We want to add a kids' race bike for BMX tracks to the club range: one gear, 20-inch wheels, for riders of about 130 to 160 cm and up to 60 kg. They stand on the pedals, sprint out of a gate, go over jumps and round banked turns, and hardly ever sit. Reckon on 3,000 a year. We have to build it for about €220, or the clubs will buy second-hand instead.

It should weigh no more than 9.5 kg and be no longer than 1.6 m, so that it fits the slots in the club trailers. With the seat right down, the saddle must be under 650 mm from the ground. One turn of the cranks should take the bike 3.5 to 4.4 m. The bars need to turn at least 60 degrees each way. It has to carry 600 N on the middle of the saddle, or on one pedal, without anything bending for good. Race rules ask for a rear brake worked by hand, and a ten-year-old has to manage it with two fingers.

Clubs keep spares, so it must take 37-451 tyres at up to 4.5 bar and their spare wheels, which have 10 mm axles and measure 100 mm between the fork ends at the front and 110 mm at the back. Parents do the repairs in a field: the back wheel has to come out without resetting the brake, and the chain must be adjustable with ordinary spanners. If the front axle nuts work loose, the wheel must not drop out. The bikes get hosed down after every meeting, so water and grit mustn't kill them.

---

**What a race start and a landing ask for**

The stated load is 600 N on the saddle or on one pedal. Jumps are worse for the front end, so I add a case of my own: a landing on the front wheel alone at three times the rider's weight, 1,800 N. The pedal case also loads the chain, and hosing decides how the bearings are sealed.

**Wheelbase and gear**

The tyres are about 520 mm across. I put the cranks 348 mm ahead of the rear axle and 288 mm above the ground, with 170 mm crank arms. A wheelbase of 890 mm then leaves 543 − 262 − 170 = about 110 mm for the toe between the pedal axle and a full front tyre. At 850 mm only about 70 mm would be left, and a shoe would touch. The trailer would allow a longer bike, but that would be slower to turn. The head angle is 73 degrees with 35 mm of fork offset, which gives 43 mm of trail, so the rolling wheel centres itself.

A 36-tooth ring and a 15-tooth freewheel give 2.4 turns of the wheel, or 2.4 × π × 0.52 = 3.9 m. A 44/18 pair would do the same with less chain pull, but with a larger ring and a longer chain. I accept the pull: 600 × 170 / 72.9 = 1,400 N. A freewheel this small screws onto an M30 × 1 thread, so the hub has that.

**A frame that survives a nose-first landing**

The cost aim rules out moulded carbon, which leaves welded tube. The down tube decides between steel and aluminium. At its front joint the landing gives 1,800 N × 155 mm = 279 N·m. An aluminium tube of 35 × 2 mm has a section modulus of 1,619 mm³, so it sees 172 MPa even if it carries everything alone. I allow 200 MPa beside a weld, once the frame is heat treated. A chromoly tube of 30 × 1 mm is about as strong but weighs 0.72 g/mm against 0.56. With 9.5 kg to meet, the frame is 6061 aluminium.

The fork goes the other way. Its steerer is 25.4 mm outside with an 18 mm bore, and the same landing puts 226 N·m into it just above the lower race: 188 MPa. Aluminium would have almost nothing left there, so steerer and legs are chromoly steel. The crown stands 6 mm clear of a full tyre.

To save tooling, one chain stay drawing and one dropout forging serve both sides. The frame is TIG welded, heat treated and aligned, and only then are the headset seats bored, the seat tube reamed and the bottom bracket shell faced and tapped, because welding would pull them out of line. Vent holes let the air out of closed tubes during welding. A 4 mm hole through both walls of the shell drains the shell and the seat tube after a hosing.

**Getting the wheels out, and keeping one in**

The rear dropouts have slots that open backwards. A tensioner on each side has a lug in the slot and an M5 stud, and its nut pulls the axle back with an ordinary spanner. The chain has 81 links including a half link. Taking out one link moves the axle 6.35 mm, about half of its 13 mm of travel.

The front fork ends are 4 mm plate with slots open at the bottom. Each axle nut bears on a washer whose hook sits in a separate hole in the plate, so a nut that is loose by less than the hook's 3.7 mm leaves the wheel captive.

Both hubs are turned from aluminium bar and use the same sealed 10 × 26 × 8 mm bearings. The rims are extruded, rolled, butt welded and drilled for 32 spokes. The front wheel transmits no drive or braking torque, so its spokes run straight out. The rear spokes cross to carry the torque. The rear rim's brake tracks are machined after anodising.

**A brake for two small fingers**

A disc brake would need a special hub, a caliper and a frame mount. On a 140 mm disc the pads act at about 62 mm radius, against 226 mm at the rim, so they need 3.6 times the force for the same torque. That loses on cost and on finger effort, so I use a rim brake with two long arms on the seat stays.

The wire pulls 103 mm from the pivots and the pads sit 30 mm from them, which multiplies the force by 3.4. At the hand, 120 N applied 60 mm from the lever's pivot gives 120 × 60 / 38 = 190 N in the wire. Each pad clears the machined track by 1.5 mm. Closing that takes about 8 mm of wire, and the lever has 20 mm before it meets the grip.

The wire reaches the arms through a lined guide tube that sits loose in a slotted yoke. Press the pads to the rim and the guide lifts out. With each arm swung out 15 degrees, the pads open to just about 37 mm, the width of the tyre. The pad slots allow 6 mm of movement each way, so the pads can follow the rim when the axle is moved.

**Cranks, pedals and seat**

The cranks are forged 7075 on a 42CrMo4 spindle with square tapers. Beside the crank the square is 13.8 mm across. A foot on the left pedal twists it with 102 N·m and bends it with 45 N·m, which combine to about 340 MPa. I estimate 370 MPa with the bolt hole allowed for, against a yield of about 750.

The pedal bodies are glass-filled nylon. The small outer bearing locates the body, and the large inner one has 0.5 mm to slide, so that swelling nylon does not load the bearings.

The saddle is a thin foam pad on a nylon shell and an 8 mm steel rail. With all 600 N at the nose screw and the clamp at the far end of its slide, the rail sees 300 × 54 / 50.3 = 322 MPa against 355. With the load over the back of the rail, the seat tube sees about 110 MPa above the top tube.

**Made and bought**

At 3,000 a year, forging dies pay for the cranks, dropouts, chain tensioners, stem, seat collar, brake arms and lever, and moulds for the pedals, saddle and grips. Nearly everything else we make is sawn, bent or turned from stock, or cut from plate or sheet. Tyres, tubes, chain, freewheel, bearings, nipples, pads, saddle clamp and screws are bought in standard sizes, which serves both the cost and the clubs' spares.

**Order of assembly**

Weld and finish the frame, fork and bar. Build the wheels. Press in the headset cups and bearings, pass the fork up through them, add the stem, preload with the top bolt and then clamp. Fit the bottom bracket, the wheels and tensioners, then the cranks, chain and pedals. The bar, lever and grips follow, then the brake springs, arms and guide, and last the saddle.

**Check against the brief**

- Riders of 130 to 160 cm: fit not shown. Riders of both heights must try the reach to the bar before release.
- Mass, 9.5 kg at most: met, about 8.5 kg.
- Length, 1.6 m at most: met, 1.41 m, and about 8 mm more with the axle drawn back.
- Saddle under 650 mm: met, 580 mm as set and under 600 mm at the ends of its tilt and slide.
- Travel per crank turn: met, 3.9 m.
- Steering, 60 degrees each way: met. There is no stop, and the brake cable ends the turn beyond 120 degrees.
- 600 N on one pedal: met by calculation for the crank spindle; the nylon pedal body is to be tested. The spindle has little to spare, since a 1,200 N stamp at the gate would bring it to about 740 MPa, right at yield. If it snaps the rider falls, so before release it must be hardened and tempered to a yield of at least 1.5 × 740 = 1,110 MPa, with its bearing seats ground afterwards, baked after zinc plating so that hydrogen does not embrittle it, and fatigue tested in its cranks.
- 600 N on the middle of the saddle: met by calculation for rail and seat tube. The nylon shell and the grip of the bought clamp are to be tested. Full weight on the nose tip, ahead of the screw, is not covered. A child can come down there after a jump, so before release the rail needs a stronger steel, since its clamp takes no more than 8 mm, the screw and the shell's nose must be sized for 600 N at the tip, at the cost of some weight, and a sample must be loaded there.
- Two-finger braking: to be tested.
- Tyres and spare wheels: met for size, with 100 and 110 mm between the ends and about 6 mm between tyre and chain stay. The bought tyre is specified for 4.5 bar, but the rims are not yet shown to hold it: the stress in their flanges, with the rear ones worn to the bottom of the wear groove, has to be worked out and a sample pressure tested.
- Rear wheel out without resetting the brake: met as set, but with hardly any room round a full tyre. With the axle drawn right back the pads sit about 5 mm lower and the arms must open about 18 degrees, which is to be tested.
- Chain adjusted with spanners: met for the chain itself, with 8 mm on the tensioner nuts and 16 mm on the axle nuts. The pads sit only 1 mm inside the rim's edge, so after more than a small move they must be reset with a 5 mm hex key.
- Front wheel held with loose nuts: met only until a nut has backed off 3.7 mm, nearly four turns, when its hook can leave the plate. The nut stays on the axle for about 11 mm, so the washers need hooks longer than that before release.
- Hosing: sealed bearings and a drain are in place; their life is to be tested.
- €220: not costed, so it stays open until parts, tooling and labour are priced at 3,000 a year. The welded aluminium frame, rim brake, shared parts and standard bought parts serve it.

My 1,800 N landing is a calculation only, so frame and fork need drop and fatigue tests. The model does not yet have the hardened spindle with its ground bearing seats, the longer washer hooks, or the stronger saddle rail, screw and shell nose.

design.py (build123d, millimetres) builds the pieces and their assembly, and ends with product, the parts list, where each made piece names the folder of its shop programs. Its other words: bodies: what moves as one, the first standing still; joins: how the copies of a body hold; joints: a tree, each at 0 in the pose drawn; stops: copies that meet at the end of a range; couples: gears, screws, belts and cables; rolls: how it runs on the floor; springs: their two ends; cables: drawn only; order: each copy with the way it comes from, and how far; show: about six seconds of the product at work; stands: false if it is held, hung or bolted down; along: threaded on before the wire is fixed; carries: the load of its use; yearly: how many are made in a year; spec: the ratings, loads, sizes and flows of such a product. Part 1 of 3:

FILE: design.py
"""Youth BMX race bike: welded aluminium frame, steel fork, single speed, one rear rim brake."""
from functools import cache
from math import acos, atan2, cos, degrees, hypot, pi, radians, sin, sqrt, tan

from build123d import *


# ---- Layout
TYRE_R, WHEELBASE, BB_X, BB_RISE = 260, 890, 348, 28
HEAD_ANGLE, SEAT_ANGLE, STAY_ANGLE, FORK_OFFSET = 73, 71, 33, 35
FRONT_SPACING, REAR_SPACING, CHAIN_LINE = 100, 110, 43
CRANK_ANGLE, PEDAL_TILTS, VALVE_ANGLES = 226, (30, 20), (75, 108)
DRAFT, STOCK = 3.5, 1  # of the forgings
TIGHT, TIGHT_IN_NYLON = 0.005, 0.04  # bearing seats, on the radius

SIDE, FLIP = Rot(90, 0, 0), Rot(180, 0, 0)  # SIDE turns z to the drive side
BOTH = (Location(), FLIP)
REAR = Pos(0, 0, TYRE_R) * SIDE
FRONT = Pos(WHEELBASE, 0, TYRE_R) * SIDE
BB = Pos(BB_X, 0, TYRE_R + BB_RISE) * SIDE
STEER = Pos(FRONT.position) * Rot(0, HEAD_ANGLE - 90, 0) * Pos(-FORK_OFFSET, 0, 0)
SEAT = Pos(BB.position) * Rot(0, SEAT_ANGLE - 90, 0)
STAY = Pos(0, 0, TYRE_R + 13) * Rot(0, -STAY_ANGLE, 0)


def at(place, x=0, y=0, z=0):
    return (place * Pos(x, y, z)).position


def way(place, x=0, y=0, z=0):
    return at(place, x, y, z) - place.position


def polar(r, angle):
    return r * cos(radians(angle)), r * sin(radians(angle))


def span(a, b):
    """The place whose x runs from a to b in the bike's middle plane, and that length."""
    return Pos(a) * Rot(0, -degrees(atan2(b.Z - a.Z, b.X - a.X)), 0), (b - a).length


def hole(start, along, d, depth, **more):
    """A drilled hole; more: tap, tap_depth, pitch, ream, countersink."""
    return dict(at=tuple(Vector(start)), along=tuple(Vector(along).normalized()), d=d, depth=depth, **more)


def mitre(place, point, axis, d):
    """The hole-saw cut that fits the tube at place to a tube of diameter d."""
    along = way(place.inverse(), *axis)
    return hole(at(place.inverse(), *point) - along * 40, along, d, 80)


def vent(x, r, side=Vector(0, 0, -1)):
    """Lets the air out of a tube along x while it is welded."""
    return hole(Vector(x, 0, 0) + side * r, -side, 3, 4)


def turned(outline):
    """A piece turned about z. The outline (r, z) runs up the outside and down the bore."""
    with BuildPart() as part:
        with BuildSketch(Plane.XZ):
            Polygon(*outline, align=None)
        revolve(axis=Axis.Z)
    return part.part


def mirrored(outside, bore):
    """The outline of a turned piece whose ends are alike, from its upper half."""
    return [*[(r, -z) for r, z in outside[::-1]], *outside, *bore, *[(r, -z) for r, z in bore[::-1]]]


@cache
def drill_body(d, depth, size, size_depth, countersink):
    r, big = d / 2, size / 2
    mouth = [(countersink / 2, 0), (big, countersink / 2 - big)] if countersink else [(big, 0)]
    step = [(big, size_depth), (r, size_depth), (r, depth)] if size_depth < depth else [(big, depth)]
    return turned([(0, 0), *mouth, *step, (0, depth + 0.6 * r)])


def drill(holes):
    """Cuts the holes in the piece that is being built; threads at their major diameter."""
    add([Plane(h["at"], z_dir=h["along"]) * drill_body(h["d"], h["depth"], h.get("tap", h.get("ream", h["d"])),
         h.get("tap_depth", h["depth"]), h.get("countersink", 0)) for h in holes], mode=Mode.SUBTRACT)


def rounded(corners):
    """A flat outline from corners (x, y, radius)."""
    with BuildSketch() as sketch:
        Polygon(*[c[:2] for c in corners], align=None)
        for x, y, r in corners:
            if r:
                fillet(sketch.vertices().sort_by_distance((x, y, 0))[0], r)
    face = sketch.face()
    return face if face.normal_at().Z > 0 else -face


def drafted(face, up, down=0, edge=0):
    """A forged body: the face drawn up and down from the parting plane, with draft and round edges."""
    halves = []
    for height, side in ((up, 1), (down, -1)):
        if height:
            with BuildPart() as half:
                extrude(face, height, dir=Z)
                draft(half.faces().sort_by(Axis.Z)[1:-1], Plane.XY, DRAFT)
                if edge:
                    fillet(half.faces().sort_by(Axis.Z)[-1].edges(), edge)
            halves.append(half.solid() if side > 0 else half.solid().mirror(Plane.XY))
    return halves[0] + halves[1:] if up and down else halves[0]


def disc(r, x=0, y=0):
    return Face(Wire.make_circle(r, Plane((x, y, 0))))


def bent(path, radii, d, wall=0):
    """Tube or wire bent through the corners of path."""
    with BuildPart() as part:
        with BuildLine() as line:
            FilletPolyline(*path, radius=radii)
        with BuildSketch(Plane(path[0], z_dir=Vector(path[1]) - Vector(path[0]))):
            Circle(d / 2)
            if wall:
                Circle(d / 2 - wall, mode=Mode.SUBTRACT)
        sweep(path=line.wire())
    return part.part


def tube_section(section):
    with BuildSketch() as sketch:
        for inset, mode in ((0, Mode.ADD), (section["wall"], Mode.SUBTRACT)):
            if section["type"] == "tube":
                Circle(section["d"] / 2 - inset, mode=mode)
            else:
                RectangleRounded(section["w"] - 2 * inset, section["h"] - 2 * inset, section["r"] - inset, mode=mode)
    return sketch.face()


def tube(section, start, end, holes=()):
    """A sawn length of round or flat-oval tube along x."""
    with BuildPart() as part:
        extrude(Plane.YZ.offset(start) * tube_section(section), end - start)
        if holes:
            drill(holes)
    return part.part


def round_tube(d, wall):
    return dict(type="tube", d=d, wall=wall)


X, Y, Z = Vector(1, 0, 0), Vector(0, 1, 0), Vector(0, 0, 1)
UPRIGHT = Rot(0, -90, 0)  # turns x to z

HEAD_Z, HEAD_LENGTH, HEAD_D, CUP_D = 320, 100, 36, 30.2  # 1 inch headset: cups 30.2
HEAD_TUBE = mirrored([(HEAD_D / 2, 42), (20, 46), (20, 49.5), (19.5, HEAD_LENGTH / 2)], [(14.8, HEAD_LENGTH / 2)])
CUP_SEAT = CUP_D - 0.09  # bored right through, so that both cups lie in line
SHELL, SHELL_WIDTH, SHELL_THREAD, TPI_24 = round_tube(40, 3.5), 68, 34.8, 1.058  # BSA 1.37 x 24, left-hand on the drive side
SHELL_HOLES = [hole((s * SHELL_WIDTH / 2, 0, 0), X * -s, 33.5, 36, tap=SHELL_THREAD, pitch=TPI_24, tap_depth=15, left=s > 0) for s in (1, -1)]
SHELL_DOWN, SHELL_DRAIN_D = way((BB * UPRIGHT).inverse() * SEAT, z=-1), 4  # one hole through both walls drains the seat tube and the shell
SHELL_DRAIN = hole(SHELL_DOWN * SHELL["d"] / 2, -SHELL_DOWN, SHELL_DRAIN_D, SHELL["d"] + 1)
SEAT_TUBE, SEAT_LENGTH, POST_D, SEAT_SLIT = round_tube(25, 1.5), 243, 22.2, (2.5, 28)
TOP_TUBE = dict(type="box", w=25, h=32, r=12, wall=2)
DOWN_TUBE = round_tube(35, 2)
CHAIN_STAY = dict(type="box", w=15, h=25, r=7, wall=1.5)
TOP, TOP_LENGTH = span(at(SEAT, z=180), at(STEER, z=394))
DOWN, DOWN_LENGTH = span(BB.position, at(STEER, z=362))
STEER_AXIS, SEAT_AXIS = way(STEER, z=1), way(SEAT, z=1)
TOP_ENDS, DOWN_ENDS = (5, TOP_LENGTH - 6), (7, DOWN_LENGTH - 3)
TOP_HOLES = [mitre(TOP, TOP.position, SEAT_AXIS, SEAT_TUBE["d"]), mitre(TOP, at(TOP, TOP_LENGTH), STEER_AXIS, HEAD_D),
             vent(TOP_LENGTH - 45, TOP_TUBE["h"] / 2)]
DOWN_HOLES = [mitre(DOWN, BB.position, Y, SHELL["d"]), mitre(DOWN, at(SEAT, z=20), SEAT_AXIS, SEAT_TUBE["d"]),
              mitre(DOWN, at(DOWN, DOWN_LENGTH), STEER_AXIS, HEAD_D), vent(45, DOWN_TUBE["d"] / 2)]
SEAT_ENDS = (12, SEAT_LENGTH)
SEAT_HOLES = [mitre(SEAT * UPRIGHT, BB.position, Y, SHELL["d"]), hole((SEAT_LENGTH, 0, 0), -X, 22, 165, ream=22.25)]

DROPOUT_T, DROPOUT_BOSS, DROPOUT_END, RECESS_FRONT, SLOT_W, SLOT_FRONT = 8, 20, -23.5, 32, 10.2, 10.5
DROPOUT_Y = (REAR_SPACING + DROPOUT_T) / 2
STAY_LINE, STAY_RUN = span(Vector(40, 0, TYRE_R - 2), BB.position)
SPLAY = degrees(atan2(DROPOUT_Y - 19, STAY_RUN))
RIGHT_STAY = STAY_LINE * Pos(0, -DROPOUT_Y, 0) * Rot(0, 0, SPLAY)
CHAIN_STAY_END = STAY_RUN / cos(radians(SPLAY)) - 12
CHAIN_STAY_HOLES = [mitre(RIGHT_STAY, BB.position - Y * 19, Y, SHELL["d"]), vent(25, CHAIN_STAY["w"] / 2, Y)]
BRIDGE, BRIDGE_AT = round_tube(12, 1.5), 240
BRIDGE_HALF = DROPOUT_Y - BRIDGE_AT * tan(radians(SPLAY)) - CHAIN_STAY["w"] / 2 / cos(radians(SPLAY))
BRIDGE_HOLES = [vent(0, BRIDGE["d"] / 2)]

STAY_D, STAY_WALL, STAY_R, STAY_START, STAY_KNEE, STAY_AIM = 20, 2, 40, 44, 289, 4  # the seat stays' bends across the bike
STAY_TOP = at(STAY.inverse(), *Plane(STAY).intersect(Axis(BB.position, SEAT_AXIS))).X
BOSS_X, BOSS_Y, BOSS_TOP = 184, 40, 20  # brake studs 80 apart
STAY_IN = Vector(STAY_TOP - STAY_KNEE, STAY_AIM - BOSS_Y).normalized()
STAY_PATH = [(STAY_START, DROPOUT_Y), (82, DROPOUT_Y), (155, BOSS_Y), (STAY_KNEE, BOSS_Y), tuple(Vector(STAY_TOP, STAY_AIM) - STAY_IN * 7)[:2]]
SEAT_BRIDGE, SEAT_BRIDGE_HALF = STAY * Pos(272, 0, 0) * Rot(0, 0, 90), BOSS_Y - 7  # ties the stays at their knees
SEAT_BRIDGE_HOLES = [*[mitre(SEAT_BRIDGE, at(SEAT_BRIDGE, s * BOSS_Y), way(STAY, 1), STAY_D) for s in (1, -1)], *BRIDGE_HOLES]
BOSS_D, BOSS_FOOT, SPRING_ANCHOR = 22, 4, (-7.5, 4)
BOSS_HOLES = [hole((-20, 0, 0), X, STAY_D, 40), hole((0, 0, BOSS_TOP), -Z, 6.8, 18, tap=8),  # all made in the loose boss: the stay under it stays whole
              *[hole((SPRING_ANCHOR[0], s * SPRING_ANCHOR[1], BOSS_TOP), -Z, 2.6, 6.5) for s in (1, -1)]]
CABLE_STOP = [(4, 0), (4.5, 0.5), (4.5, 13.5), (4, 14), (2.6, 14), (2.6, 5), (1.25, 4.5), (1.25, 0)]
CABLE_STOPS = [TOP * Pos(x, 0, -TOP_TUBE["h"] / 2 - 4.5) * Rot(0, turn, 0) for x, turn in ((375, 90), (80, -90))]


def make_head_tube():
    with BuildPart() as part:
        add(turned(HEAD_TUBE))
        Hole(CUP_SEAT / 2)
    return part.part


def make_shell():
    return tube(SHELL, -SHELL_WIDTH / 2, SHELL_WIDTH / 2, [SHELL_DRAIN, *SHELL_HOLES])


def make_top_tube():
    return tube(TOP_TUBE, *TOP_ENDS, TOP_HOLES)


def make_down_tube():
    return tube(DOWN_TUBE, *DOWN_ENDS, DOWN_HOLES)


def make_seat_tube():
    with BuildPart() as part:
        add(tube(SEAT_TUBE, *SEAT_ENDS, SEAT_HOLES))
        with BuildSketch(), Locations((SEAT_LENGTH, 0)):
            SlotCenterToCenter(2 * SEAT_SLIT[1], SEAT_SLIT[0])
        extrude(amount=SEAT_TUBE["d"], mode=Mode.SUBTRACT)
    return part.part


def make_chain_stay():
    with BuildPart() as part:
        add(tube(CHAIN_STAY, -5, CHAIN_STAY_END, CHAIN_STAY_HOLES))
        split(bisect_by=Plane.YZ.rotated((0, 0, -SPLAY)))
    return part.part


def make_bridge():
    with BuildPart() as part:
        add(tube(BRIDGE, -BRIDGE_HALF - 2, BRIDGE_HALF + 2, BRIDGE_HOLES))
        for s in (1, -1):
            split(bisect_by=Plane((s * BRIDGE_HALF, 0, 0), z_dir=(-s, tan(radians(SPLAY)), 0)))
    return part.part


def stay_path(side):
    return [(x, side * y, 0) for x, y in STAY_PATH]


def stay_holes(side):
    return [mitre(STAY, at(STAY, STAY_TOP), SEAT_AXIS, SEAT_TUBE["d"]), hole((STAY_START + 18, side * (DROPOUT_Y - STAY_D / 2), 0), Y * side, 3, 4)]


def make_seat_stay(side):
    with BuildPart() as part:
        add(bent(stay_path(side), STAY_R, STAY_D, STAY_WALL))
        drill(stay_holes(side))
    return part.part


def make_seat_bridge():
    return tube(BRIDGE, -SEAT_BRIDGE_HALF, SEAT_BRIDGE_HALF, SEAT_BRIDGE_HOLES)


def dropout_forging():
    low, high = ([tuple(at(REAR.inverse() * place, x, 0, z))[:2] for z in (-half, half)]
                 for place, x, half in ((STAY_LINE, 0, 15), (STAY, STAY_START, 12.5)))
    recess = drafted(rounded([(-50, -15, 4), (RECESS_FRONT + 0.5, -15, 9), (RECESS_FRONT + 0.5, 15, 9), (-50, 15, 4)]), 0, 8, 2)
    with BuildPart() as part:
        add(drafted(rounded([(DROPOUT_END - STOCK, -14, 7), (2, -21, 30), (28, -21, 20), (*low[0], 2.5), (*low[1], 2.5), (34, 18, 2),
                             (*high[0], 2.5), (*high[1], 2.5), (DROPOUT_END - STOCK, 13, 9)]), DROPOUT_BOSS / 2, DROPOUT_BOSS / 2))
        for side in BOTH:
            add(side * Pos(0, 0, DROPOUT_T / 2 + 8) * recess, mode=Mode.SUBTRACT)
            with BuildSketch(Plane(side * SIDE)):
                Polygon((-30, DROPOUT_T / 2), (-14, DROPOUT_T / 2), (24, DROPOUT_BOSS / 2 + 1), (-30, DROPOUT_BOSS), align=None)
            extrude(amount=60, both=True, mode=Mode.SUBTRACT)
    return part.part


def make_dropout():
    with BuildPart() as part:
        add(dropout_forging())
        with BuildSketch(), Locations((SLOT_FRONT - 25, 0)):
            SlotOverall(50, SLOT_W)
        extrude(amount=DROPOUT_BOSS, both=True, mode=Mode.SUBTRACT)
        split(bisect_by=Plane.YZ.offset(DROPOUT_END))
    return part.part


def make_brake_boss():
    with BuildPart() as part:
        with BuildSketch(Plane.XY.offset(BOSS_FOOT)):
            Circle(BOSS_D / 2)
        extrude(amount=BOSS_TOP - BOSS_FOOT)
        drill(BOSS_HOLES)
    return part.part


def make_cable_stop():
    return turned(CABLE_STOP)


STEERER_D, STEERER_BORE, CROWN_D, CROWN_Z, STEERER_TOP, STAR_SEAT = 25.4, 18, 30, 306, 472, (22, 30)  # 1 inch threadless
RACE_BORE, RACE_SEAT = 26.4, 26.47  # the standard crown race
STEERER_FOOT = 268  # 6 clear of a full 37-451 tyre
STEERER = [(CROWN_D / 2 - 0.5, STEERER_FOOT), (CROWN_D / 2, STEERER_FOOT + 0.5), (CROWN_D / 2, CROWN_Z), (RACE_SEAT / 2, CROWN_Z), (RACE_SEAT / 2, CROWN_Z + 7),
           (STEERER_D / 2, CROWN_Z + 9), (STEERER_D / 2, STEERER_TOP - 0.5), (12.2, STEERER_TOP), (STAR_SEAT[0] / 2, STEERER_TOP),
           (STAR_SEAT[0] / 2, STEERER_TOP - STAR_SEAT[1]), (STEERER_BORE / 2, STEERER_TOP - STAR_SEAT[1] - 2), (STEERER_BORE / 2, STEERER_FOOT)]
LEG_D, LEG_WALL, LEG_R, FORK_END_T, FORK_END_DROP, FORK_SLOT = 25, 1.8, 80, 4, 15, 10.4
HOOK_R, HOOK_ANGLE, HOOK_HOLE = 16, 120, 5  # a safety washer hooks in here, and keeps the wheel in if its nut is loose
LEG_CAP_T, DRAIN_D = 1.5, 3
LEG_Y = (FRONT_SPACING + FORK_END_T) / 2
LEG_HOLES = [hole((0, 0, 330), -Z, CROWN_D, 80)]
LEG_FOOT = Plane(STEER.inverse() * Pos(0, 0, TYRE_R - FORK_END_DROP + LEG_CAP_T))
LEG_CAPS = [Pos(at(STEER, *LEG_FOOT.intersect(Axis.Z)) + Vector(0, s * LEG_Y, -LEG_CAP_T)) for s in (-1, 1)]


def leg_path(side):
    return [(0, side * LEG_Y, -12), (0, side * LEG_Y, STEERER_FOOT - 3), (0, 0, STEERER_FOOT + 27)]


def leg_front(z):
    """The leg's front line at height z above the axle."""
    return (LEG_D / 2 - FORK_OFFSET - z * cos(radians(HEAD_ANGLE))) / sin(radians(HEAD_ANGLE)), z


FORK_END = [(*leg_front(-FORK_END_DROP), 1), (-FORK_SLOT / 2, -FORK_END_DROP, 2), (-FORK_SLOT / 2, 5, 5), (FORK_SLOT / 2, 5, 5),
            (FORK_SLOT / 2, -FORK_END_DROP, 2), (17, -FORK_END_DROP, 9), (17, 7, 14), (-31, 42, 3), (*leg_front(42), 1)]


def make_steerer():
    return turned(STEERER)


def make_fork_leg(side):
    with BuildPart() as part:
        add(bent(leg_path(side), [LEG_R], LEG_D, LEG_WALL))
        drill(LEG_HOLES)
        split(bisect_by=LEG_FOOT)
    return part.part


def make_fork_leg_cap():
    return ring(DRAIN_D, LEG_D, LEG_CAP_T)


def make_fork_end():
    with BuildPart() as part:
        with BuildSketch():
            add(rounded(FORK_END))
            with Locations(polar(HOOK_R, HOOK_ANGLE)):
                Circle(HOOK_HOLE / 2, mode=Mode.SUBTRACT)
        extrude(amount=FORK_END_T)
    return part.part


# ---- Headset: its 27.15 x 38 x 6.5 bearings clear the steerer, and are centred by the 45 degree cones of race and ring
CUP_HEIGHT, CUP_FLOOR, RACE_T = 10, 3.5, 4
HEADSET_CUP = [(14.6, -10), (CUP_D / 2, -9), (CUP_D / 2, 0), (20, 0), (21.5, 2), (21.5, CUP_HEIGHT - 0.5), (21, CUP_HEIGHT),
               (19 - TIGHT, CUP_HEIGHT), (19 - TIGHT, CUP_FLOOR), (17, CUP_FLOOR), (17, 2.8), (13.5, 2.8), (13.5, -10)]
CROWN_RACE = [(16, 0), (20, 2), (20, RACE_T - 0.5), (15.6, RACE_T - 0.5), (13.9, RACE_T + 1.2), (RACE_BORE / 2, RACE_T + 1.2), (RACE_BORE / 2, 0)]
CENTRING_RING = [(13.5, -1.6), (15.6, 0.5), (17, 0.5), (17, 2), (STEERER_D / 2, 2), (STEERER_D / 2, -1.6)]
RING_SLIT = 1.5
COVER = [(21, 0.5), (21.5, 1), (21.5, 3), (17, 5), (12.75, 5), (12.75, 2), (17.5, 2), (17.5, 0.5)]
LOW_SPACER, HIGH_SPACER, STEM_HEIGHT = 4, 10, 28
TOP_CAP = [(12.5, -2), (12.5, 0), (16, 0), (16, 2), (14, 4), (6.8, 4), (3.3, 0.5), (3.3, -2)]
UPPER_CUP = STEER * Pos(0, 0, HEAD_Z + HEAD_LENGTH)
LOWER_CUP = STEER * Pos(0, 0, HEAD_Z) * FLIP
STEM_FOOT = HEAD_Z + HEAD_LENGTH + CUP_HEIGHT + 5 + LOW_SPACER
CAP_Z = STEM_FOOT + STEM_HEIGHT + HIGH_SPACER


def spacer_outline(height, d=32, bore=25.5):
    return [(d / 2 - 0.3, 0), (d / 2, 0.3), (d / 2, height - 0.3), (d / 2 - 0.3, height), (bore / 2, height), (bore / 2, 0)]


def make_headset_cup():
    return turned(HEADSET_CUP)


def make_crown_race():
    return turned(CROWN_RACE)


def make_centring_ring():
    with BuildPart() as part:
        add(turned(CENTRING_RING))
        with Locations((15, 0, 0)):
            Box(10, RING_SLIT, 10, mode=Mode.SUBTRACT)
    return part.part


def make_headset_cover():
    return turned(COVER)


def make_spacer(*sizes):
    return turned(spacer_outline(*sizes))


def make_top_cap():
    return turned(TOP_CAP)


# ---- Stem and handlebar
BAR_D, BAR_WALL, BAR_BEND, BAR_SEAT = 22, 2, 45, 18.25
STEM_REACH, STEM_WIDTH, STEM_HEAD, CAP_GAP, CAP_T, SLIT = 52, 40, 47, 1, 11, 2
CAP_BOLTS = [(y, z) for y in (-12, 12) for z in (-17.5, 17.5)]
PINCH_X, PINCH_Z, PINCH_SEAT, SEAT_D = -22, (-6.5, 6.5), 8.5, 10
STEM_HOLES = [hole((0, 0, 15), -Z, 25, 32, ream=STEERER_D), hole((STEM_REACH, -22, 0), Y, 21.5, 44, ream=BAR_D),
              *[hole((STEM_REACH - CAP_GAP, y, z), -X, 5, 17, tap=6) for y, z in CAP_BOLTS],
              *[hole((PINCH_X, -PINCH_SEAT, z), Y, 5.5, PINCH_SEAT - 0.5) for z in PINCH_Z],
              *[hole((PINCH_X, SLIT / 2, z), Y, 4.2, 16, tap=5) for z in PINCH_Z]]
STEM_CAP_HOLES = [hole((CAP_T, y, z), -X, 6.6, CAP_T) for y, z in CAP_BOLTS]
STEM = STEER * Pos(0, 0, STEM_FOOT + STEM_HEIGHT / 2)
BAR = Pos(at(STEM, STEM_REACH)) * Rot(0, -13, 0)
BAR_HALF = [(0, 55, 0), (0, 100, 127), (-43, 280, 135)]
BAR_PATH = [*[(x, -y, z) for x, y, z in BAR_HALF[::-1]], *BAR_HALF]
CROSSBAR, CROSSBAR_Z, CROSSBAR_HALF = round_tube(16, 1.5), 86, 80
CROSS = Pos(0, 0, CROSSBAR_Z) * Rot(0, 0, 90)
RISERS = [(Vector(BAR_PATH[a]), Vector(BAR_PATH[b]) - Vector(BAR_PATH[a])) for a, b in ((2, 1), (3, 4))]
CROSSBAR_HOLES = [mitre(CROSS, foot + up * (CROSSBAR_Z / up.Z), up.normalized(), BAR_D) for foot, up in RISERS] + [vent(0, CROSSBAR["d"] / 2)]

BAR_ENDS = [BAR * Plane(BAR_PATH[a], z_dir=Vector(BAR_PATH[a]) - Vector(BAR_PATH[b])).location for a, b in ((0, 1), (5, 4))]
BAR_HOLES = [hole(at(BAR.inverse() * end), way(BAR.inverse() * end, z=-1), BAR_D - 2 * BAR_WALL, 32, ream=BAR_SEAT) for end in BAR_ENDS]  # star nut seats
GRIP_LENGTH, GRIP_BORE, GRIP_D, GRIP_FLANGE, GRIP_RIBS, RIB_PITCH = 115, BAR_D - 0.5, 28, 32, 20, 5
BAR_PLUG = [(8.5, -8), (9, -7.5), (9, 0), (13.5, 0), (13.5, 3), (12.5, 4), (10, 4), (7.5, 1.5), (5.7, 1.5), (2.75, -1.45), (2.75, -8)]


def clamp_cuts(length, bolts):
    """The slit behind a bore, and flat seats for the pinch bolts."""
    with Locations((-length / 2, 0, 0)):
        Box(length, SLIT, 40, mode=Mode.SUBTRACT)
    with Locations(*[Plane((x, -seat, z), z_dir=-Y) for x, seat, z in bolts]):
        Cylinder(SEAT_D / 2, 20, align=(Align.CENTER, Align.CENTER, Align.MIN), mode=Mode.SUBTRACT)


def stem_forging():
    half = [(-31, 12, 5), (-17, 12, 8), (-8, 19, 12), (9, 19, 25), (26, 15, 25), (40, 17, 2.5)]
    with BuildPart() as part:
        add(drafted(rounded([*[(x, -y, r) for x, y, r in half], *half[::-1]]), STEM_HEIGHT / 2, STEM_HEIGHT / 2, 1.5))
        with BuildSketch(mode=Mode.PRIVATE) as head, Locations((STEM_REACH - CAP_GAP - 7.5, 0)):
            RectangleRounded(15, STEM_WIDTH, 4)
        add(drafted(head.face(), STEM_HEAD / 2, STEM_HEAD / 2, 2))
        fillet([face.edges().sort_by(Axis.X)[-1] for face in part.faces().filter_by(Plane.XY).group_by(SortBy.AREA)[-1]], 2)
    return part.part


def make_stem():
    with BuildPart() as part:
        add(stem_forging())
        clamp_cuts(35, [(PINCH_X, PINCH_SEAT, z) for z in PINCH_Z])
        drill(STEM_HOLES)
    return part.part


def stem_cap_section():
    with BuildSketch() as section:
        add(rounded([(CAP_GAP, -STEM_HEAD / 2, 1), (CAP_T, -STEM_HEAD / 2, 1), (CAP_T, STEM_HEAD / 2, 1), (CAP_GAP, STEM_HEAD / 2, 1)]))
        with BuildSketch(mode=Mode.PRIVATE) as hump:
            Circle(16)
            split(bisect_by=Plane.YZ.offset(CAP_T - 1))
        add(hump.sketch)
        Circle(BAR_D / 2, mode=Mode.SUBTRACT)
    return section.face()


def make_stem_cap():
    with BuildPart() as part:
        extrude(Plane.XZ * stem_cap_section(), STEM_WIDTH / 2, both=True)
        drill(STEM_CAP_HOLES)
    return part.part


def make_handlebar():
    with BuildPart() as part:
        add(bent(BAR_PATH, [BAR_BEND] * 4, BAR_D, BAR_WALL))
        drill(BAR_HOLES)
    return part.part


def make_crossbar():
    return tube(CROSSBAR, -CROSSBAR_HALF, CROSSBAR_HALF, CROSSBAR_HOLES)


def make_grip():
    with BuildPart() as part:
        with BuildSketch(Plane.XZ):
            with Locations((GRIP_BORE / 2, 0)):
                Rectangle((GRIP_D - GRIP_BORE) / 2, GRIP_LENGTH, align=(Align.MIN, Align.MAX))
            with Locations((GRIP_BORE / 2, -2.5), (GRIP_BORE / 2, 2.5 - GRIP_LENGTH)):
                RectangleRounded((GRIP_FLANGE - GRIP_BORE) / 2, 5, 1.2, align=(Align.MIN, Align.CENTER))
            with Locations((GRIP_D / 2, -GRIP_LENGTH / 2)), GridLocations(0, RIB_PITCH, 1, GRIP_RIBS):
                Circle(1.4)
        revolve(axis=Axis.Z)
    return part.part


def make_bar_plug():
    return turned(BAR_PLUG)


# ---- Seat: standard 8 mm BMX rails, 44 apart, in a tilting clamp on a plain 22.2 post; all lie under the skirt
COLLAR_H, COLLAR_BOLT_X, COLLAR_SEAT = 13, -19.5, 6.5
COLLAR_HOLES = [hole((0, 0, 8), -Z, 24.5, 17, ream=SEAT_TUBE["d"]), hole((COLLAR_BOLT_X, -COLLAR_SEAT, 0), Y, 5.5, COLLAR_SEAT - 0.5),
                hole((COLLAR_BOLT_X, SLIT / 2, 0), Y, 4.2, 13, tap=5)]
COLLAR = SEAT * Pos(0, 0, SEAT_LENGTH - COLLAR_H / 2)
SADDLE = SEAT * Pos(0, 0, SEAT_LENGTH + 2)
POST_TOP, POST_LENGTH, FOAM_T, SHELL_T = 23, 180, 7, 3
POST = [(10.6, POST_TOP - POST_LENGTH), (POST_D / 2, POST_TOP - POST_LENGTH + 1), (POST_D / 2, POST_TOP - 0.5), (10.6, POST_TOP),
        (9, POST_TOP), (9, POST_TOP - POST_LENGTH)]
RAIL_D, RAIL_Y, RAIL_Z, RAIL_BACK, RAIL_END, RAIL_NOSE, NOSE_R, NOSE_ANGLE = 8, 22, 21, -66, 63.5, 34, 10, 20
NOSE_Y = NOSE_R * tan(radians(45 - NOSE_ANGLE / 2))
RAIL_HALF = [(RAIL_BACK, RAIL_Y, RAIL_END), (RAIL_BACK, RAIL_Y, RAIL_Z),
             (RAIL_NOSE + NOSE_R - (RAIL_Y - NOSE_Y) / tan(radians(NOSE_ANGLE)), RAIL_Y, RAIL_Z), (RAIL_NOSE + NOSE_R, NOSE_Y, RAIL_Z)]
RAIL_PATH, RAIL_RADII = [*RAIL_HALF, *[(x, -y, z) for x, y, z in RAIL_HALF[::-1]]], [24, 14, NOSE_R, NOSE_R, 14, 24]
RAIL_TOP = RAIL_Z + RAIL_D / 2
SOCKET_D, SOCKET_DEPTH, MOULD_DRAFT, RIB_T = RAIL_D - 0.1, 14, 0.7, 2  # cored, then drilled true
SOCKETS = [*[((RAIL_BACK, s * RAIL_Y), 12.5, SOCKET_D - 0.2, RAIL_END - SOCKET_DEPTH, RAIL_END) for s in (1, -1)],
           ((RAIL_NOSE, 0), 9.6, 4.2, RAIL_TOP, RAIL_TOP + 16)]  # place, boss, core, mouth, floor
SADDLE_RIBS = [((RAIL_BACK, 5 - RAIL_Y), (RAIL_BACK, RAIL_Y - 5), RAIL_END - 12), ((RAIL_BACK + 12, 0), (RAIL_NOSE, 0), 34),
               ((RAIL_NOSE, -20), (RAIL_NOSE, 20), RAIL_TOP), ((RAIL_NOSE, 0), (RAIL_NOSE + 25, 0), RAIL_TOP)]  # from, to, lower edge
SADDLE_CLAMP, SADDLE_TILT = SADDLE * Pos(-20, 0, 12.5), 8
JAW_Y, JAW_W, JAW_T, CLAMP_BOLT_END = 16.5, 22, 5.5, 36
CLAMP_SIDES = [SADDLE_CLAMP * Rot(0, 0, turn) for turn in (0, 180)]
SADDLE_ROWS = [(-98, 50, 25), (-92, 65, 35), (-83, 77, 44), (-70, 81, 51), (-50, 72, 55), (-25, 60, 52), (0, 55, 43), (25, 52, 32),
               (48, 47, 25), (63, 37, 21), (72, 24, 17), (78, 8, 14)]  # along, top, half width
SKIRT = [(-110, 78), (-94, 56), (-70, 32), (-30, 8), (0, 5), (30, 8), (55, 13), (90, 17)]


def collar_forging():
    with BuildSketch() as plan:
        Circle(16.5)
        with Locations((-17, 0)):
            RectangleRounded(17, 19, 3)
        fillet(plan.vertices().filter_by(lambda v: -15 < v.X < -12), 3)
    return drafted(plan.face(), COLLAR_H / 2, COLLAR_H / 2, 1)


def make_seat_collar():
    with BuildPart() as part:
        add(collar_forging())
        clamp_cuts(30, [(COLLAR_BOLT_X, COLLAR_SEAT, 0)])
        drill(COLLAR_HOLES)
    return part.part


def make_seat_post():
    return turned(POST)


def make_saddle_rail():
    return bent(RAIL_PATH, RAIL_RADII, RAIL_D)


@cache
def saddle_body(inset):
    """The saddle's form, inset below its skin, running on under the skirt."""
    with BuildPart() as part:
        for k, (x, top, half) in enumerate(SADDLE_ROWS):
            a, b = SADDLE_ROWS[max(k - 1, 0)], SADDLE_ROWS[min(k + 1, len(SADDLE_ROWS) - 1)]
            slope = atan2(b[1] - a[1], b[0] - a[0])
            x, top, half, foot = x + inset * sin(slope), top - inset * cos(slope), half - inset, -14 - inset
            side = [(half + 3, foot), (half + 1, top), (half, 1.1 * top - 0.1 * foot)]
            with BuildSketch(Plane.YZ.offset(x)):
                with BuildLine():
                    arch = Bezier(*side, *[(-y, z) for y, z in side[::-1]])
                    Line(arch @ 0, arch @ 1)
                make_face()
        loft()
    return part.part


@cache
def under_skirt():
    with BuildPart() as part:
        with BuildSketch(Plane.XZ):
            with BuildLine():
                Spline(*SKIRT)
                Polyline(SKIRT[-1], (SKIRT[-1][0], -50), (SKIRT[0][0], -50), SKIRT[0])
            make_face()
        extrude(amount=80, both=True)
    return part.part


def saddle_sockets():
    """The bosses that take the rail's ends and the screw in its nose, and their ribs."""
    with BuildPart() as part:
        for place, boss, _, mouth, _ in SOCKETS:
            with BuildSketch(Plane.XY.offset(mouth)), Locations(place):
                Circle(boss / 2)
            extrude(amount=80 - mouth, taper=-MOULD_DRAFT)
        for a, b, edge in SADDLE_RIBS:
            with BuildSketch(Plane.XY.offset(edge)):
                SlotArc(Edge.make_line(a, b), RIB_T)
            extrude(amount=80 - edge, taper=-MOULD_DRAFT)
        for place, _, d, mouth, floor in SOCKETS:
            with BuildSketch(Plane.XY.offset(mouth)), Locations(place):
                Circle(d / 2)
            extrude(amount=floor - mouth, taper=MOULD_DRAFT, mode=Mode.SUBTRACT)
    return part.part


def make_saddle_shell():
    with BuildPart() as part:
        add(saddle_body(FOAM_T))
        add(under_skirt(), mode=Mode.SUBTRACT)
        add(saddle_body(FOAM_T + SHELL_T), mode=Mode.SUBTRACT)
        add(saddle_sockets() & saddle_body(FOAM_T + SHELL_T / 2))
        with BuildSketch(Plane.XY.offset(RAIL_END)), Locations((RAIL_BACK, RAIL_Y), (RAIL_BACK, -RAIL_Y)):
            Circle(SOCKET_D / 2)
        extrude(amount=-SOCKET_DEPTH, mode=Mode.SUBTRACT)
    return part.part


def make_saddle_pad():
    with BuildPart() as part:
        add(saddle_body(0))
        add(under_skirt(), mode=Mode.SUBTRACT)
        add(saddle_body(FOAM_T), mode=Mode.SUBTRACT)
    return part.part


# ---- Wheels: 451 bead seats; sealed bearings 6000 on M10 x 1 axles
SPOKES, SPOKE_D, SPOKE_HEAD, SPOKE_HOLE, ELBOW_R = 32, 2, (4, 1.2), 2.5, 2.5
SPOKE_THREAD, TPI_56, THREAD_LENGTH = 2.3, 0.454, 10  # cycle thread FG 2.3, rolled on the 2 mm wire
ELBOW, ELBOW_SEAT, SEAT_SLANT, SPOKE_LIE = 1.1, 4, 12, 12  # the elbow lies in a countersink; an outer spoke lies on the flange, and is set over its edge
FLANGE_IN, FLANGE_OUT, BARREL_R = 25, 28, 12
BEAD_R, RIM_R, RIM_IN, RIM_HALF, NIPPLE_R = 225.5, 231.5, 215, 11.3, 217.6
RIM_INSIDE, RIM_HOOK, WELL_R, WELL_TOP, WELL_FLOOR = 9.1, 8.3, 222, 6, 3.8  # a bead drops into the well to pass the flange
TRACK_HALF, WEAR_R, WEAR_D, WEAR_DEPTH = 11, 225, 1.5, 0.4  # the rear rim's machined brake tracks; their wear groove
FRONT_HUB = dict(half=38, flange=27, circle=22, cross=0, axle=67, place=FRONT * Rot(0, 0, VALVE_ANGLES[0]))
REAR_HUB = dict(half=43, flange=29, circle=24, cross=3, axle=80, place=REAR * Rot(0, 0, VALVE_ANGLES[1]))
FREEWHEEL_THREAD, FREEWHEEL_RELIEF, FREEWHEEL_Z = 30, 28.6, 33  # M30 x 1, the standard of BMX freewheels under 16 teeth
HUB_SPACER, LOCKNUT_T = (7, 15, 10.1), 5
RIM_HALF_SECTION = [(3.5, RIM_IN), (7.2, 216.7), (9.8, 219.2), (RIM_HALF, 222), (RIM_HALF, RIM_R), (RIM_HOOK, RIM_R), (RIM_HOOK, 230.3), (RIM_INSIDE, 229.6),
                    (RIM_INSIDE, BEAD_R), (WELL_TOP, BEAD_R), (WELL_FLOOR, WELL_R)]
RIM_HALF_CHAMBER = [(3.6, 217.2), (6.5, 218), (8.4, 220), (RIM_INSIDE, 222), (RIM_INSIDE, BEAD_R - 1.2), (WELL_TOP + 0.7, BEAD_R - 1.2), (WELL_FLOOR + 0.7, WELL_R - 1.2)]
RIM_SECTION, RIM_CHAMBER = ([*half, *[(-z, r) for z, r in half[::-1]]] for half in (RIM_HALF_SECTION, RIM_HALF_CHAMBER))
CASING_R, CASING_T, TAPE_T, VALVE_D, TREAD_KNOBS = 16, 2.2, 0.6, 6, 180


def hub_outline(hub):
    half, flange = hub["half"], hub["flange"]
    barrel = [(BARREL_R, FLANGE_IN), (flange, FLANGE_IN), (flange, FLANGE_OUT)]
    plain = [(16, FLANGE_OUT), (16, half - 0.5), (15.5, half)]
    threaded = [(20, FLANGE_OUT), (20, FREEWHEEL_Z), (FREEWHEEL_RELIEF / 2, FREEWHEEL_Z), (FREEWHEEL_RELIEF / 2, FREEWHEEL_Z + 2),
                (FREEWHEEL_THREAD / 2, FREEWHEEL_Z + 2), (FREEWHEEL_THREAD / 2, half - 0.8), (FREEWHEEL_THREAD / 2 - 0.8, half)]
    bore = [(13.3, half), (13 - TIGHT, half - 0.3), (13 - TIGHT, half - 8), (9, half - 8)]
    return [*[(r, -z) for r, z in (barrel + plain)[::-1]], *barrel, *(threaded if hub["cross"] else plain), *bore, *[(r, -z) for r, z in bore[::-1]]]


def axle_outline(hub):
    return mirrored([(7, hub["half"] - 8), (5, hub["half"] - 8), (5, hub["axle"] - 0.8), (4.2, hub["axle"])], [(0, hub["axle"])])


def lacing(hub):
    """Each spoke: its place under the head, its nipple's place, and whether it lies outside the flange."""
    for k in range(SPOKES):
        side, lead, angle = (-1) ** k, (-1) ** (k // 2), (k + 0.5) * 360 / SPOKES
        outside = hub["cross"] > 0 and lead > 0
        head = Vector(*polar(hub["circle"], angle + lead * hub["cross"] * 720 / SPOKES), side * (FLANGE_IN if outside else FLANGE_OUT))
        shank, seat = Z * (side if outside else -side), Vector(*polar(NIPPLE_R, angle))
        place = Plane(head, x_dir=(seat.X - head.X, seat.Y - head.Y, 0), z_dir=shank).location
        yield place, Plane(seat, z_dir=seat - at(place, *elbow(outside)[-1])).location, outside


def elbow(outside):
    """A spoke's corners at the flange."""
    return [(x, 0, FLANGE_OUT - FLANGE_IN + ELBOW) for x in (0, SPOKE_LIE)[:1 + outside]]


def spoke_path(hub, outside):
    head, nipple = next((a, b) for a, b, out in lacing(hub) if out == outside)
    return [(0, 0, -SPOKE_HEAD[1]), *elbow(outside), tuple(at(head.inverse() * nipple, z=0.5))], [ELBOW_R, 10][:1 + outside]


def hub_holes(hub):
    """Drilled from outside. A seat on a flange's inner face is sunk at a slant, past the other flange."""
    holes = []
    for head, _, outside in lacing(hub):
        mouth = at(head, z=FLANGE_OUT - FLANGE_IN)
        if outside:
            holes.append(hole(mouth, way(head, z=-1), SPOKE_HOLE, 3.5, countersink=ELBOW_SEAT))
        else:
            slant = way(head, z=-cos(radians(SEAT_SLANT))) - Vector(mouth.X, mouth.Y) * (sin(radians(SEAT_SLANT)) / hub["circle"])
            holes += [hole(head.position, way(head, z=1), SPOKE_HOLE, 3.5), hole(mouth - slant * 0.6, slant, 1.5, 2.5, countersink=ELBOW_SEAT + 1.2)]
    return holes


def rim_holes(hub):
    return [*[hole(at(n, z=15), way(n, z=-1), d, depth) for _, n, _ in lacing(hub) for d, depth in ((7, 15), (4.2, 20))],
            hole((RIM_R, 0, 0), -X, VALVE_D + 0.5, 19)]


def make_hub(hub):
    with BuildPart() as part:
        add(turned(hub_outline(hub)))
        drill(hub_holes(hub))
    return part.part


def make_axle(hub):
    return turned(axle_outline(hub))


def make_spoke(hub, outside):
    path, radii = spoke_path(hub, outside)
    with BuildPart() as part:
        add(bent(path, radii, SPOKE_D))
        with BuildSketch(Plane(path[-1], z_dir=Vector(path[-2]) - Vector(path[-1]))):
            Circle(SPOKE_THREAD / 2)
        extrude(amount=THREAD_LENGTH)
        Cylinder(SPOKE_HEAD[0] / 2, SPOKE_HEAD[1], align=(Align.CENTER, Align.CENTER, Align.MAX))
    return part.part


def make_rim(hub):  # the hoop is butt welded and dressed flush
    with BuildPart() as part:
        with BuildSketch(Plane.XZ):
            Polygon(*[(r, z) for z, r in RIM_SECTION], align=None)
            Polygon(*[(r, z) for z, r in RIM_CHAMBER], align=None, mode=Mode.SUBTRACT)
            if hub is REAR_HUB:
                Rectangle(3 * RIM_R, 2 * TRACK_HALF, mode=Mode.INTERSECT)
                with Locations(*[(WEAR_R, s * (TRACK_HALF + WEAR_D / 2 - WEAR_DEPTH)) for s in (1, -1)]):
                    Circle(WEAR_D / 2, mode=Mode.SUBTRACT)
        revolve(axis=Axis.Z)
        drill(rim_holes(hub))
    return part.part


def well(inset, over=0):
    """The section of the rim's well, inset from its floor and sides, and reaching over its top."""
    slope = atan2(BEAD_R - WELL_R, WELL_TOP - WELL_FLOOR)
    top, floor = WELL_TOP - inset / sin(slope), WELL_FLOOR - inset * tan(slope / 2)
    return rounded([(BEAD_R + over, -top, 0), (BEAD_R + over, top, 0), (WELL_R + inset, floor, 0), (WELL_R + inset, -floor, 0)])


def casing(inset, floor):
    """The tyre's section, inset from its outside, down to radius floor."""
    with BuildSketch() as section:
        with Locations((TYRE_R - CASING_R, 0)):
            Circle(CASING_R - inset)
        split(bisect_by=Plane.YZ.offset(RIM_R + inset / 2))
        with Locations((floor, 0)):
            Rectangle(12, 2 * (RIM_HOOK - inset), align=(Align.MIN, Align.CENTER))
    return section.sketch


def make_tyre():
    with BuildPart() as part:
        with BuildSketch(Plane.XZ):
            add(casing(0, BEAD_R))
            add(casing(CASING_T, BEAD_R - 1), mode=Mode.SUBTRACT)
            with Locations((TYRE_R - CASING_R, 0)), PolarLocations(CASING_R, 10, -63, 140):
                Rectangle(1.6, 1.2, mode=Mode.SUBTRACT)
        revolve(axis=Axis.Z)
        with PolarLocations(TYRE_R - CASING_R, TREAD_KNOBS), Locations(*[Rot(0, s * 56, 0) * Pos(CASING_R, 0, 0) for s in (1, -1)]):
            Box(1.4, 2.5, 10, mode=Mode.SUBTRACT)
    return part.part


def make_inner_tube():
    with BuildPart() as part:
        with BuildSketch(Plane.XZ):
            for wall, mode in ((0, Mode.ADD), (0.9, Mode.SUBTRACT)):
                add(casing(CASING_T + wall, BEAD_R + wall), mode=mode)
                add(well(TAPE_T + wall, wall), mode=mode)
        revolve(axis=Axis.Z)
        with Locations(Plane((WELL_R + 1, 0, 0), z_dir=-X)):
            add(turned([(0, 0), (VALVE_D / 2, 0), (VALVE_D / 2, 24.5), (2.5, 24.5), (2.5, 28.5), (3.2, 28.5), (3.2, 36.5), (2, 42.5), (0, 42.5)]))
    return part.part


def make_rim_tape():
    with BuildPart() as part:
        with BuildSketch(Plane.XZ):
            add(well(0))
            add(well(TAPE_T), mode=Mode.SUBTRACT)
        revolve(axis=Axis.Z)
        drill([hole((RIM_R, 0, 0), -X, VALVE_D + 0.5, 12)])
    return part.part


def make_nipple():
    return turned([(2, -12), (2, -0.9), (3, -0.3), (3, 1), (2, 2), (SPOKE_THREAD / 2, 2), (SPOKE_THREAD / 2, -12)])


# A tensioner's lug lies in the slot behind the axle; a nut on its stud draws it back against the dropout's end, 13 in all
TENSIONER_T, LUG_X, LUG_HALF, LUG_DEPTH, TENSIONER_STUD, STUD_Z = 3, (-14, -6), 4.8, 7.7, 30, -3.2
TENSIONER_HOLES = [hole((0, 0, TENSIONER_T), -Z, 10.5, 6), hole((17, 0, TENSIONER_T), -Z, 7, 5), hole((LUG_X[0] - 2, 0, STUD_Z), X, 4.2, 14, tap=5)]


def tensioner_forging():
    (back, front), half = LUG_X, LUG_HALF + 1.5 * STOCK
    with BuildPart() as part:
        add(drafted(rounded([(back - 2, -12, 4), (25, -12, 11), (25, 12, 11), (back - 2, 12, 4)]), TENSIONER_T, edge=1))
        add(drafted(rounded([(back, -half, 2), (front, -half, 2), (front, half, 2), (back, half, 2)]), 0, LUG_DEPTH, 1))
        fillet(part.faces().filter_by(Plane.XY).sort_by(Axis.Z)[1].inner_wires().edges(), 1.5)
    return part.part


def make_tensioner():
    with BuildPart() as part:
        add(tensioner_forging())
        with Locations(*[(0, s * (LUG_HALF + 5), -5) for s in (1, -1)]):
            Box(40, 10, 10, mode=Mode.SUBTRACT)
        drill(TENSIONER_HOLES)
    return part.part


# ---- Drive: 1/2 x 3/32 inch chain, 110 bolt circle, 9/16 x 20 pedal threads
PITCH, ROLLER_D, RING_TEETH, COG_TEETH, LINKS, TOOTH_T, TOOTH_H, ROOT_R, FLANK = 12.7, 7.75, 36, 15, 81, 2.1, 3.5, 4, 25
RING_T, RING_BOLT_R, RING_BOLT_D, RING_WINDOW, RING_LUG, RING_SHOULDER = 3, 55, 10, 55, 8.5, 65
CRANK_LENGTH, CRANK_T, CRANK_BACK, CRANK_BOSS, CRANK_SEAT = 170, 14, 10.5, 16, 7.5
PULLER_D, PULLER_DEPTH = 22, 7  # M22 x 1 for the standard crank puller
CRANK_Z = CHAIN_LINE - TOOTH_T / 2 + RING_T + CRANK_BACK
SQUARE, TAPER, TAPER_GRIP, FLAT_END, FLAT_CUTTER = 12.65, 2, 0.04, 43, 12  # JIS square taper
SPINDLE_D, SPINDLE_HALF, BEARING_Z, END_FLOAT = 17, 61.25, 24, 0.1
PEDAL_THREAD, TPI_20 = 14.29, 1.27
SPIDER = [180 + 72 * k for k in range(5)]
CRANKS = [BB * Rot(0, 0, CRANK_ANGLE) * turn * Pos(0, 0, CRANK_Z) for turn in (Location(), Rot(0, 180, 0))]
RING = BB * Rot(0, 0, CRANK_ANGLE) * Pos(0, 0, CHAIN_LINE - TOOTH_T / 2)
RING_BOLTS = [polar(RING_BOLT_R, a) for a in SPIDER]
BB_SPINDLE = mirrored([(10, BEARING_Z - END_FLOAT / 2), (SPINDLE_D / 2, BEARING_Z - END_FLOAT / 2), (SPINDLE_D / 2, SPINDLE_HALF - 1),
                       (7.5, SPINDLE_HALF)], [(0, SPINDLE_HALF)])
SPINDLE_HOLES = [hole((0, 0, s * SPINDLE_HALF), Z * -s, 7, 22, tap=8, pitch=1, tap_depth=17) for s in (1, -1)]  # M8 x 1, for standard crank bolts
BB_CUP = [(SHELL_THREAD / 2 - 0.8, 22), (SHELL_THREAD / 2, 22.8), (SHELL_THREAD / 2, 32), (16.6, 32), (16.6, SHELL_WIDTH / 2), (20, SHELL_WIDTH / 2),
          (20, 37), (19.5, 37.5), (11, 37.5), (11, BEARING_Z + 7), (15 - TIGHT, BEARING_Z + 7), (15 - TIGHT, 22)]  # bearings 6903
BB_CUP_HOLES = [hole((*polar(14.5, a), 37.5), -Z, 3, 3) for a in range(0, 360, 90)]
PEDAL_START, PEDAL_WIDTH, PEDAL_LENGTH, PEDAL_T, PEDAL_WALL, OUTER_BEARING = 6, 88, 92, 20, 4, 76
PEDAL_END = PEDAL_START + OUTER_BEARING + 4.7  # short of the bearing's face, so that the screw clamps its ring
PEDAL_FLOAT = 0.5  # the small bearing locates the body; the large one slides on its journal as the nylon swells
PEDAL_SPINDLE = [(6.2, -CRANK_T), (PEDAL_THREAD / 2, 1 - CRANK_T), (PEDAL_THREAD / 2, 0), (9.5, 0), (9.5, 3), (8.8, 4), (8.8, PEDAL_START - PEDAL_FLOAT),
                 (7.5, PEDAL_START - PEDAL_FLOAT), (7.5, PEDAL_START + 6), (5, PEDAL_START + OUTER_BEARING), (4, PEDAL_START + OUTER_BEARING),
                 (4, PEDAL_END), (0, PEDAL_END), (0, -CRANK_T)]  # bearings 6802 and 688
PEDAL_RELIEF, RELIEF_R, RELIEF_Z = 12.6, 1, -0.95  # the thread runs out in a round groove
PEDAL_KEY, PEDAL_KEY_DEPTH = 6, 7
PEDAL_HOLES = [hole((0, 0, -CRANK_T), Z, PEDAL_KEY, 9), hole((0, 0, PEDAL_END), -Z, 4.2, 15, tap=5, tap_depth=12)]

PEDAL_CORES = [[(0, 0), (11.7, 0), (11.6, 5), (10.6, 5), (7, OUTER_BEARING), (0, OUTER_BEARING)],
               [(0, OUTER_BEARING), (7.6, OUTER_BEARING), (7.8, PEDAL_WIDTH), (0, PEDAL_WIDTH)]]
PEDAL_SEATS = [(24 - 2 * TIGHT_IN_NYLON, 0, 5), (16 - 2 * TIGHT_IN_NYLON, PEDAL_WIDTH, OUTER_BEARING)]  # bored: diameter, mouth, floor
PEDAL_AXLES = [crank * Pos(CRANK_LENGTH, 0, CRANK_T) for crank in CRANKS]
PEDALS = [Pos(at(axle, z=PEDAL_START)) * Rot(0, -tilt, 0) * Rot(0, 0, turn) for axle, tilt, turn in zip(PEDAL_AXLES, PEDAL_TILTS, (180, 0))]


def pitch_radius(teeth):
    return PITCH / 2 / sin(pi / teeth)


def tooth_gap(teeth):
    """One flank of the gap on the x axis: where it leaves the roller's seat, and a point beyond the tips."""
    x, y = polar(ROOT_R, 90 + FLANK)
    return (pitch_radius(teeth) + x, y), (pitch_radius(teeth) + TOOTH_H, y + (TOOTH_H - x) * tan(radians(FLANK)))


def toothed(teeth):
    (x0, y0), (x1, y1) = tooth_gap(teeth)
    with BuildSketch() as gap:
        with BuildLine():
            ThreePointArc((x0, y0), (pitch_radius(teeth) - ROOT_R, 0), (x0, -y0))
            Polyline((x0, -y0), (x1, -y1), (x1 + 2, 0), (x1, y1), (x0, y0))
        make_face()
    with BuildSketch() as sketch:
        Circle(pitch_radius(teeth) + TOOTH_H)
        with PolarLocations(0, teeth):
            add(gap.sketch, mode=Mode.SUBTRACT)
    return sketch.sketch


def chain_pins():
    """The pins' places about the rear axle, and the angle at which the first roller lies on the sprocket."""
    big, small, centre = pitch_radius(RING_TEETH), pitch_radius(COG_TEETH), Vector(BB_X, BB_RISE)
    line, wrap = degrees(atan2(BB_RISE, BB_X)), degrees(acos((small - big) / centre.length))
    on_ring, on_cog = 2 * wrap * RING_TEETH / 360, (360 - 2 * wrap) * COG_TEETH / 360
    run = (LINKS - on_ring - on_cog) / 2
    ring = lambda n: centre + Vector(*polar(big, line - wrap + n * 360 / RING_TEETH))
    cog_angle = lambda n: line + wrap + n * 360 / COG_TEETH
    cog = lambda n: Vector(*polar(small, cog_angle(n)))
    first = (CRANK_ANGLE - line + wrap) * RING_TEETH / 360 % 1
    pins = []
    for n in (first + k for k in range(LINKS)):
        if n < on_ring:
            pins.append(ring(n))
        elif (n := n - on_ring) < run:
            pins.append(ring(on_ring) + (cog(0) - ring(on_ring)) * (n / run))
        elif (n := n - run) < on_cog:
            pins.append(cog(n))
        else:
            pins.append(cog(on_cog) + (ring(0) - cog(on_cog)) * ((n - on_cog) / run))
    return pins, cog_angle((first - on_ring - run) % 1)


def ring_window():
    with BuildSketch() as window:
        Circle(RING_WINDOW)
        with Locations(*RING_BOLTS):
            Circle(RING_LUG, mode=Mode.SUBTRACT)
        fillet(window.vertices().filter_by(lambda v: abs(v.Y) > 1), 6)
    return window.face()


def make_chainring():
    with BuildPart() as part:
        extrude(toothed(RING_TEETH), TOOTH_T)
        with BuildSketch():
            Circle(RING_SHOULDER)
        extrude(amount=RING_T)
        with BuildSketch():
            add(ring_window())
            with Locations(*RING_BOLTS):
                Circle(RING_BOLT_D / 2)
        extrude(amount=RING_T, mode=Mode.SUBTRACT)
    return part.part


def crank_forging(right):
    with BuildPart() as part:
        add(drafted(rounded([(0, -16, 6), (CRANK_LENGTH + 14, -13, 12.5), (CRANK_LENGTH + 14, 13, 12.5), (0, 16, 6)]), CRANK_T, edge=3.5))
        add(drafted(disc(17.5), CRANK_BOSS, CRANK_BACK + STOCK, 2))
        if right:
            with BuildSketch(mode=Mode.PRIVATE) as star:
                with PolarLocations(0, 5, SPIDER[0]):
                    add(rounded([(0, -11, 0), (RING_BOLT_R + 8.5, -8.5, 8), (RING_BOLT_R + 8.5, 8.5, 8), (0, 11, 0)]))
                fillet(star.vertices().filter_by(lambda v: hypot(v.X, v.Y) < 25), 7)
            add(drafted(star.face(), 4, edge=3))
            with BuildSketch(Plane.XY.offset(3)), Locations(*[Rot(0, 0, a) * Pos(34, 0) for a in SPIDER if abs(a - 360) > 40]):
                SlotOverall(23, 5)
            extrude(amount=1.5, taper=-50, mode=Mode.SUBTRACT)
            add(drafted(star.face(), 0, 3, 1.5))
            add([drafted(disc(7.6, *bolt), 0, CRANK_BACK + STOCK) for bolt in RING_BOLTS])
        with BuildSketch(Plane.XY.offset(CRANK_T - 1.5)), Locations((CRANK_LENGTH / 2, 0)):
            SlotOverall(115, 7)
        extrude(amount=2, taper=-50, mode=Mode.SUBTRACT)
        add(Pos(0, 0, CRANK_BOSS) * drafted(disc(9.3), 0, CRANK_BOSS - CRANK_SEAT - STOCK, 2), mode=Mode.SUBTRACT)
    return part.part


def square(z):
    """The taper's size across its flats, z from the middle of the spindle."""
    return SQUARE + 2 * (SPINDLE_HALF - z) * tan(radians(TAPER))


def crank_holes(right):
    return [hole((0, 0, CRANK_SEAT), -Z, 12.4, 22), hole((CRANK_LENGTH, 0, CRANK_T), -Z, 13, 18, tap=PEDAL_THREAD, pitch=TPI_20, left=not right),
            *[hole((*bolt, 4), -Z, RING_BOLT_D, 17) for bolt in RING_BOLTS if right]]


def make_crank(right):
    with BuildPart() as part:
        add(crank_forging(right))
        split(bisect_by=Plane.XY.offset(-CRANK_BACK))
        with Locations((0, 0, CRANK_BOSS)):
            for d, depth in ((PULLER_D - 1, CRANK_BOSS - CRANK_SEAT), (PULLER_D, PULLER_DEPTH)):
                Hole(d / 2, depth)
        drill(crank_holes(right))
        for z in (-CRANK_BACK, CRANK_SEAT + 1):
            with BuildSketch(Plane.XY.offset(z)):
                Rectangle(*[square(CRANK_Z + z) - TAPER_GRIP] * 2)
        loft(mode=Mode.SUBTRACT)
    return part.part
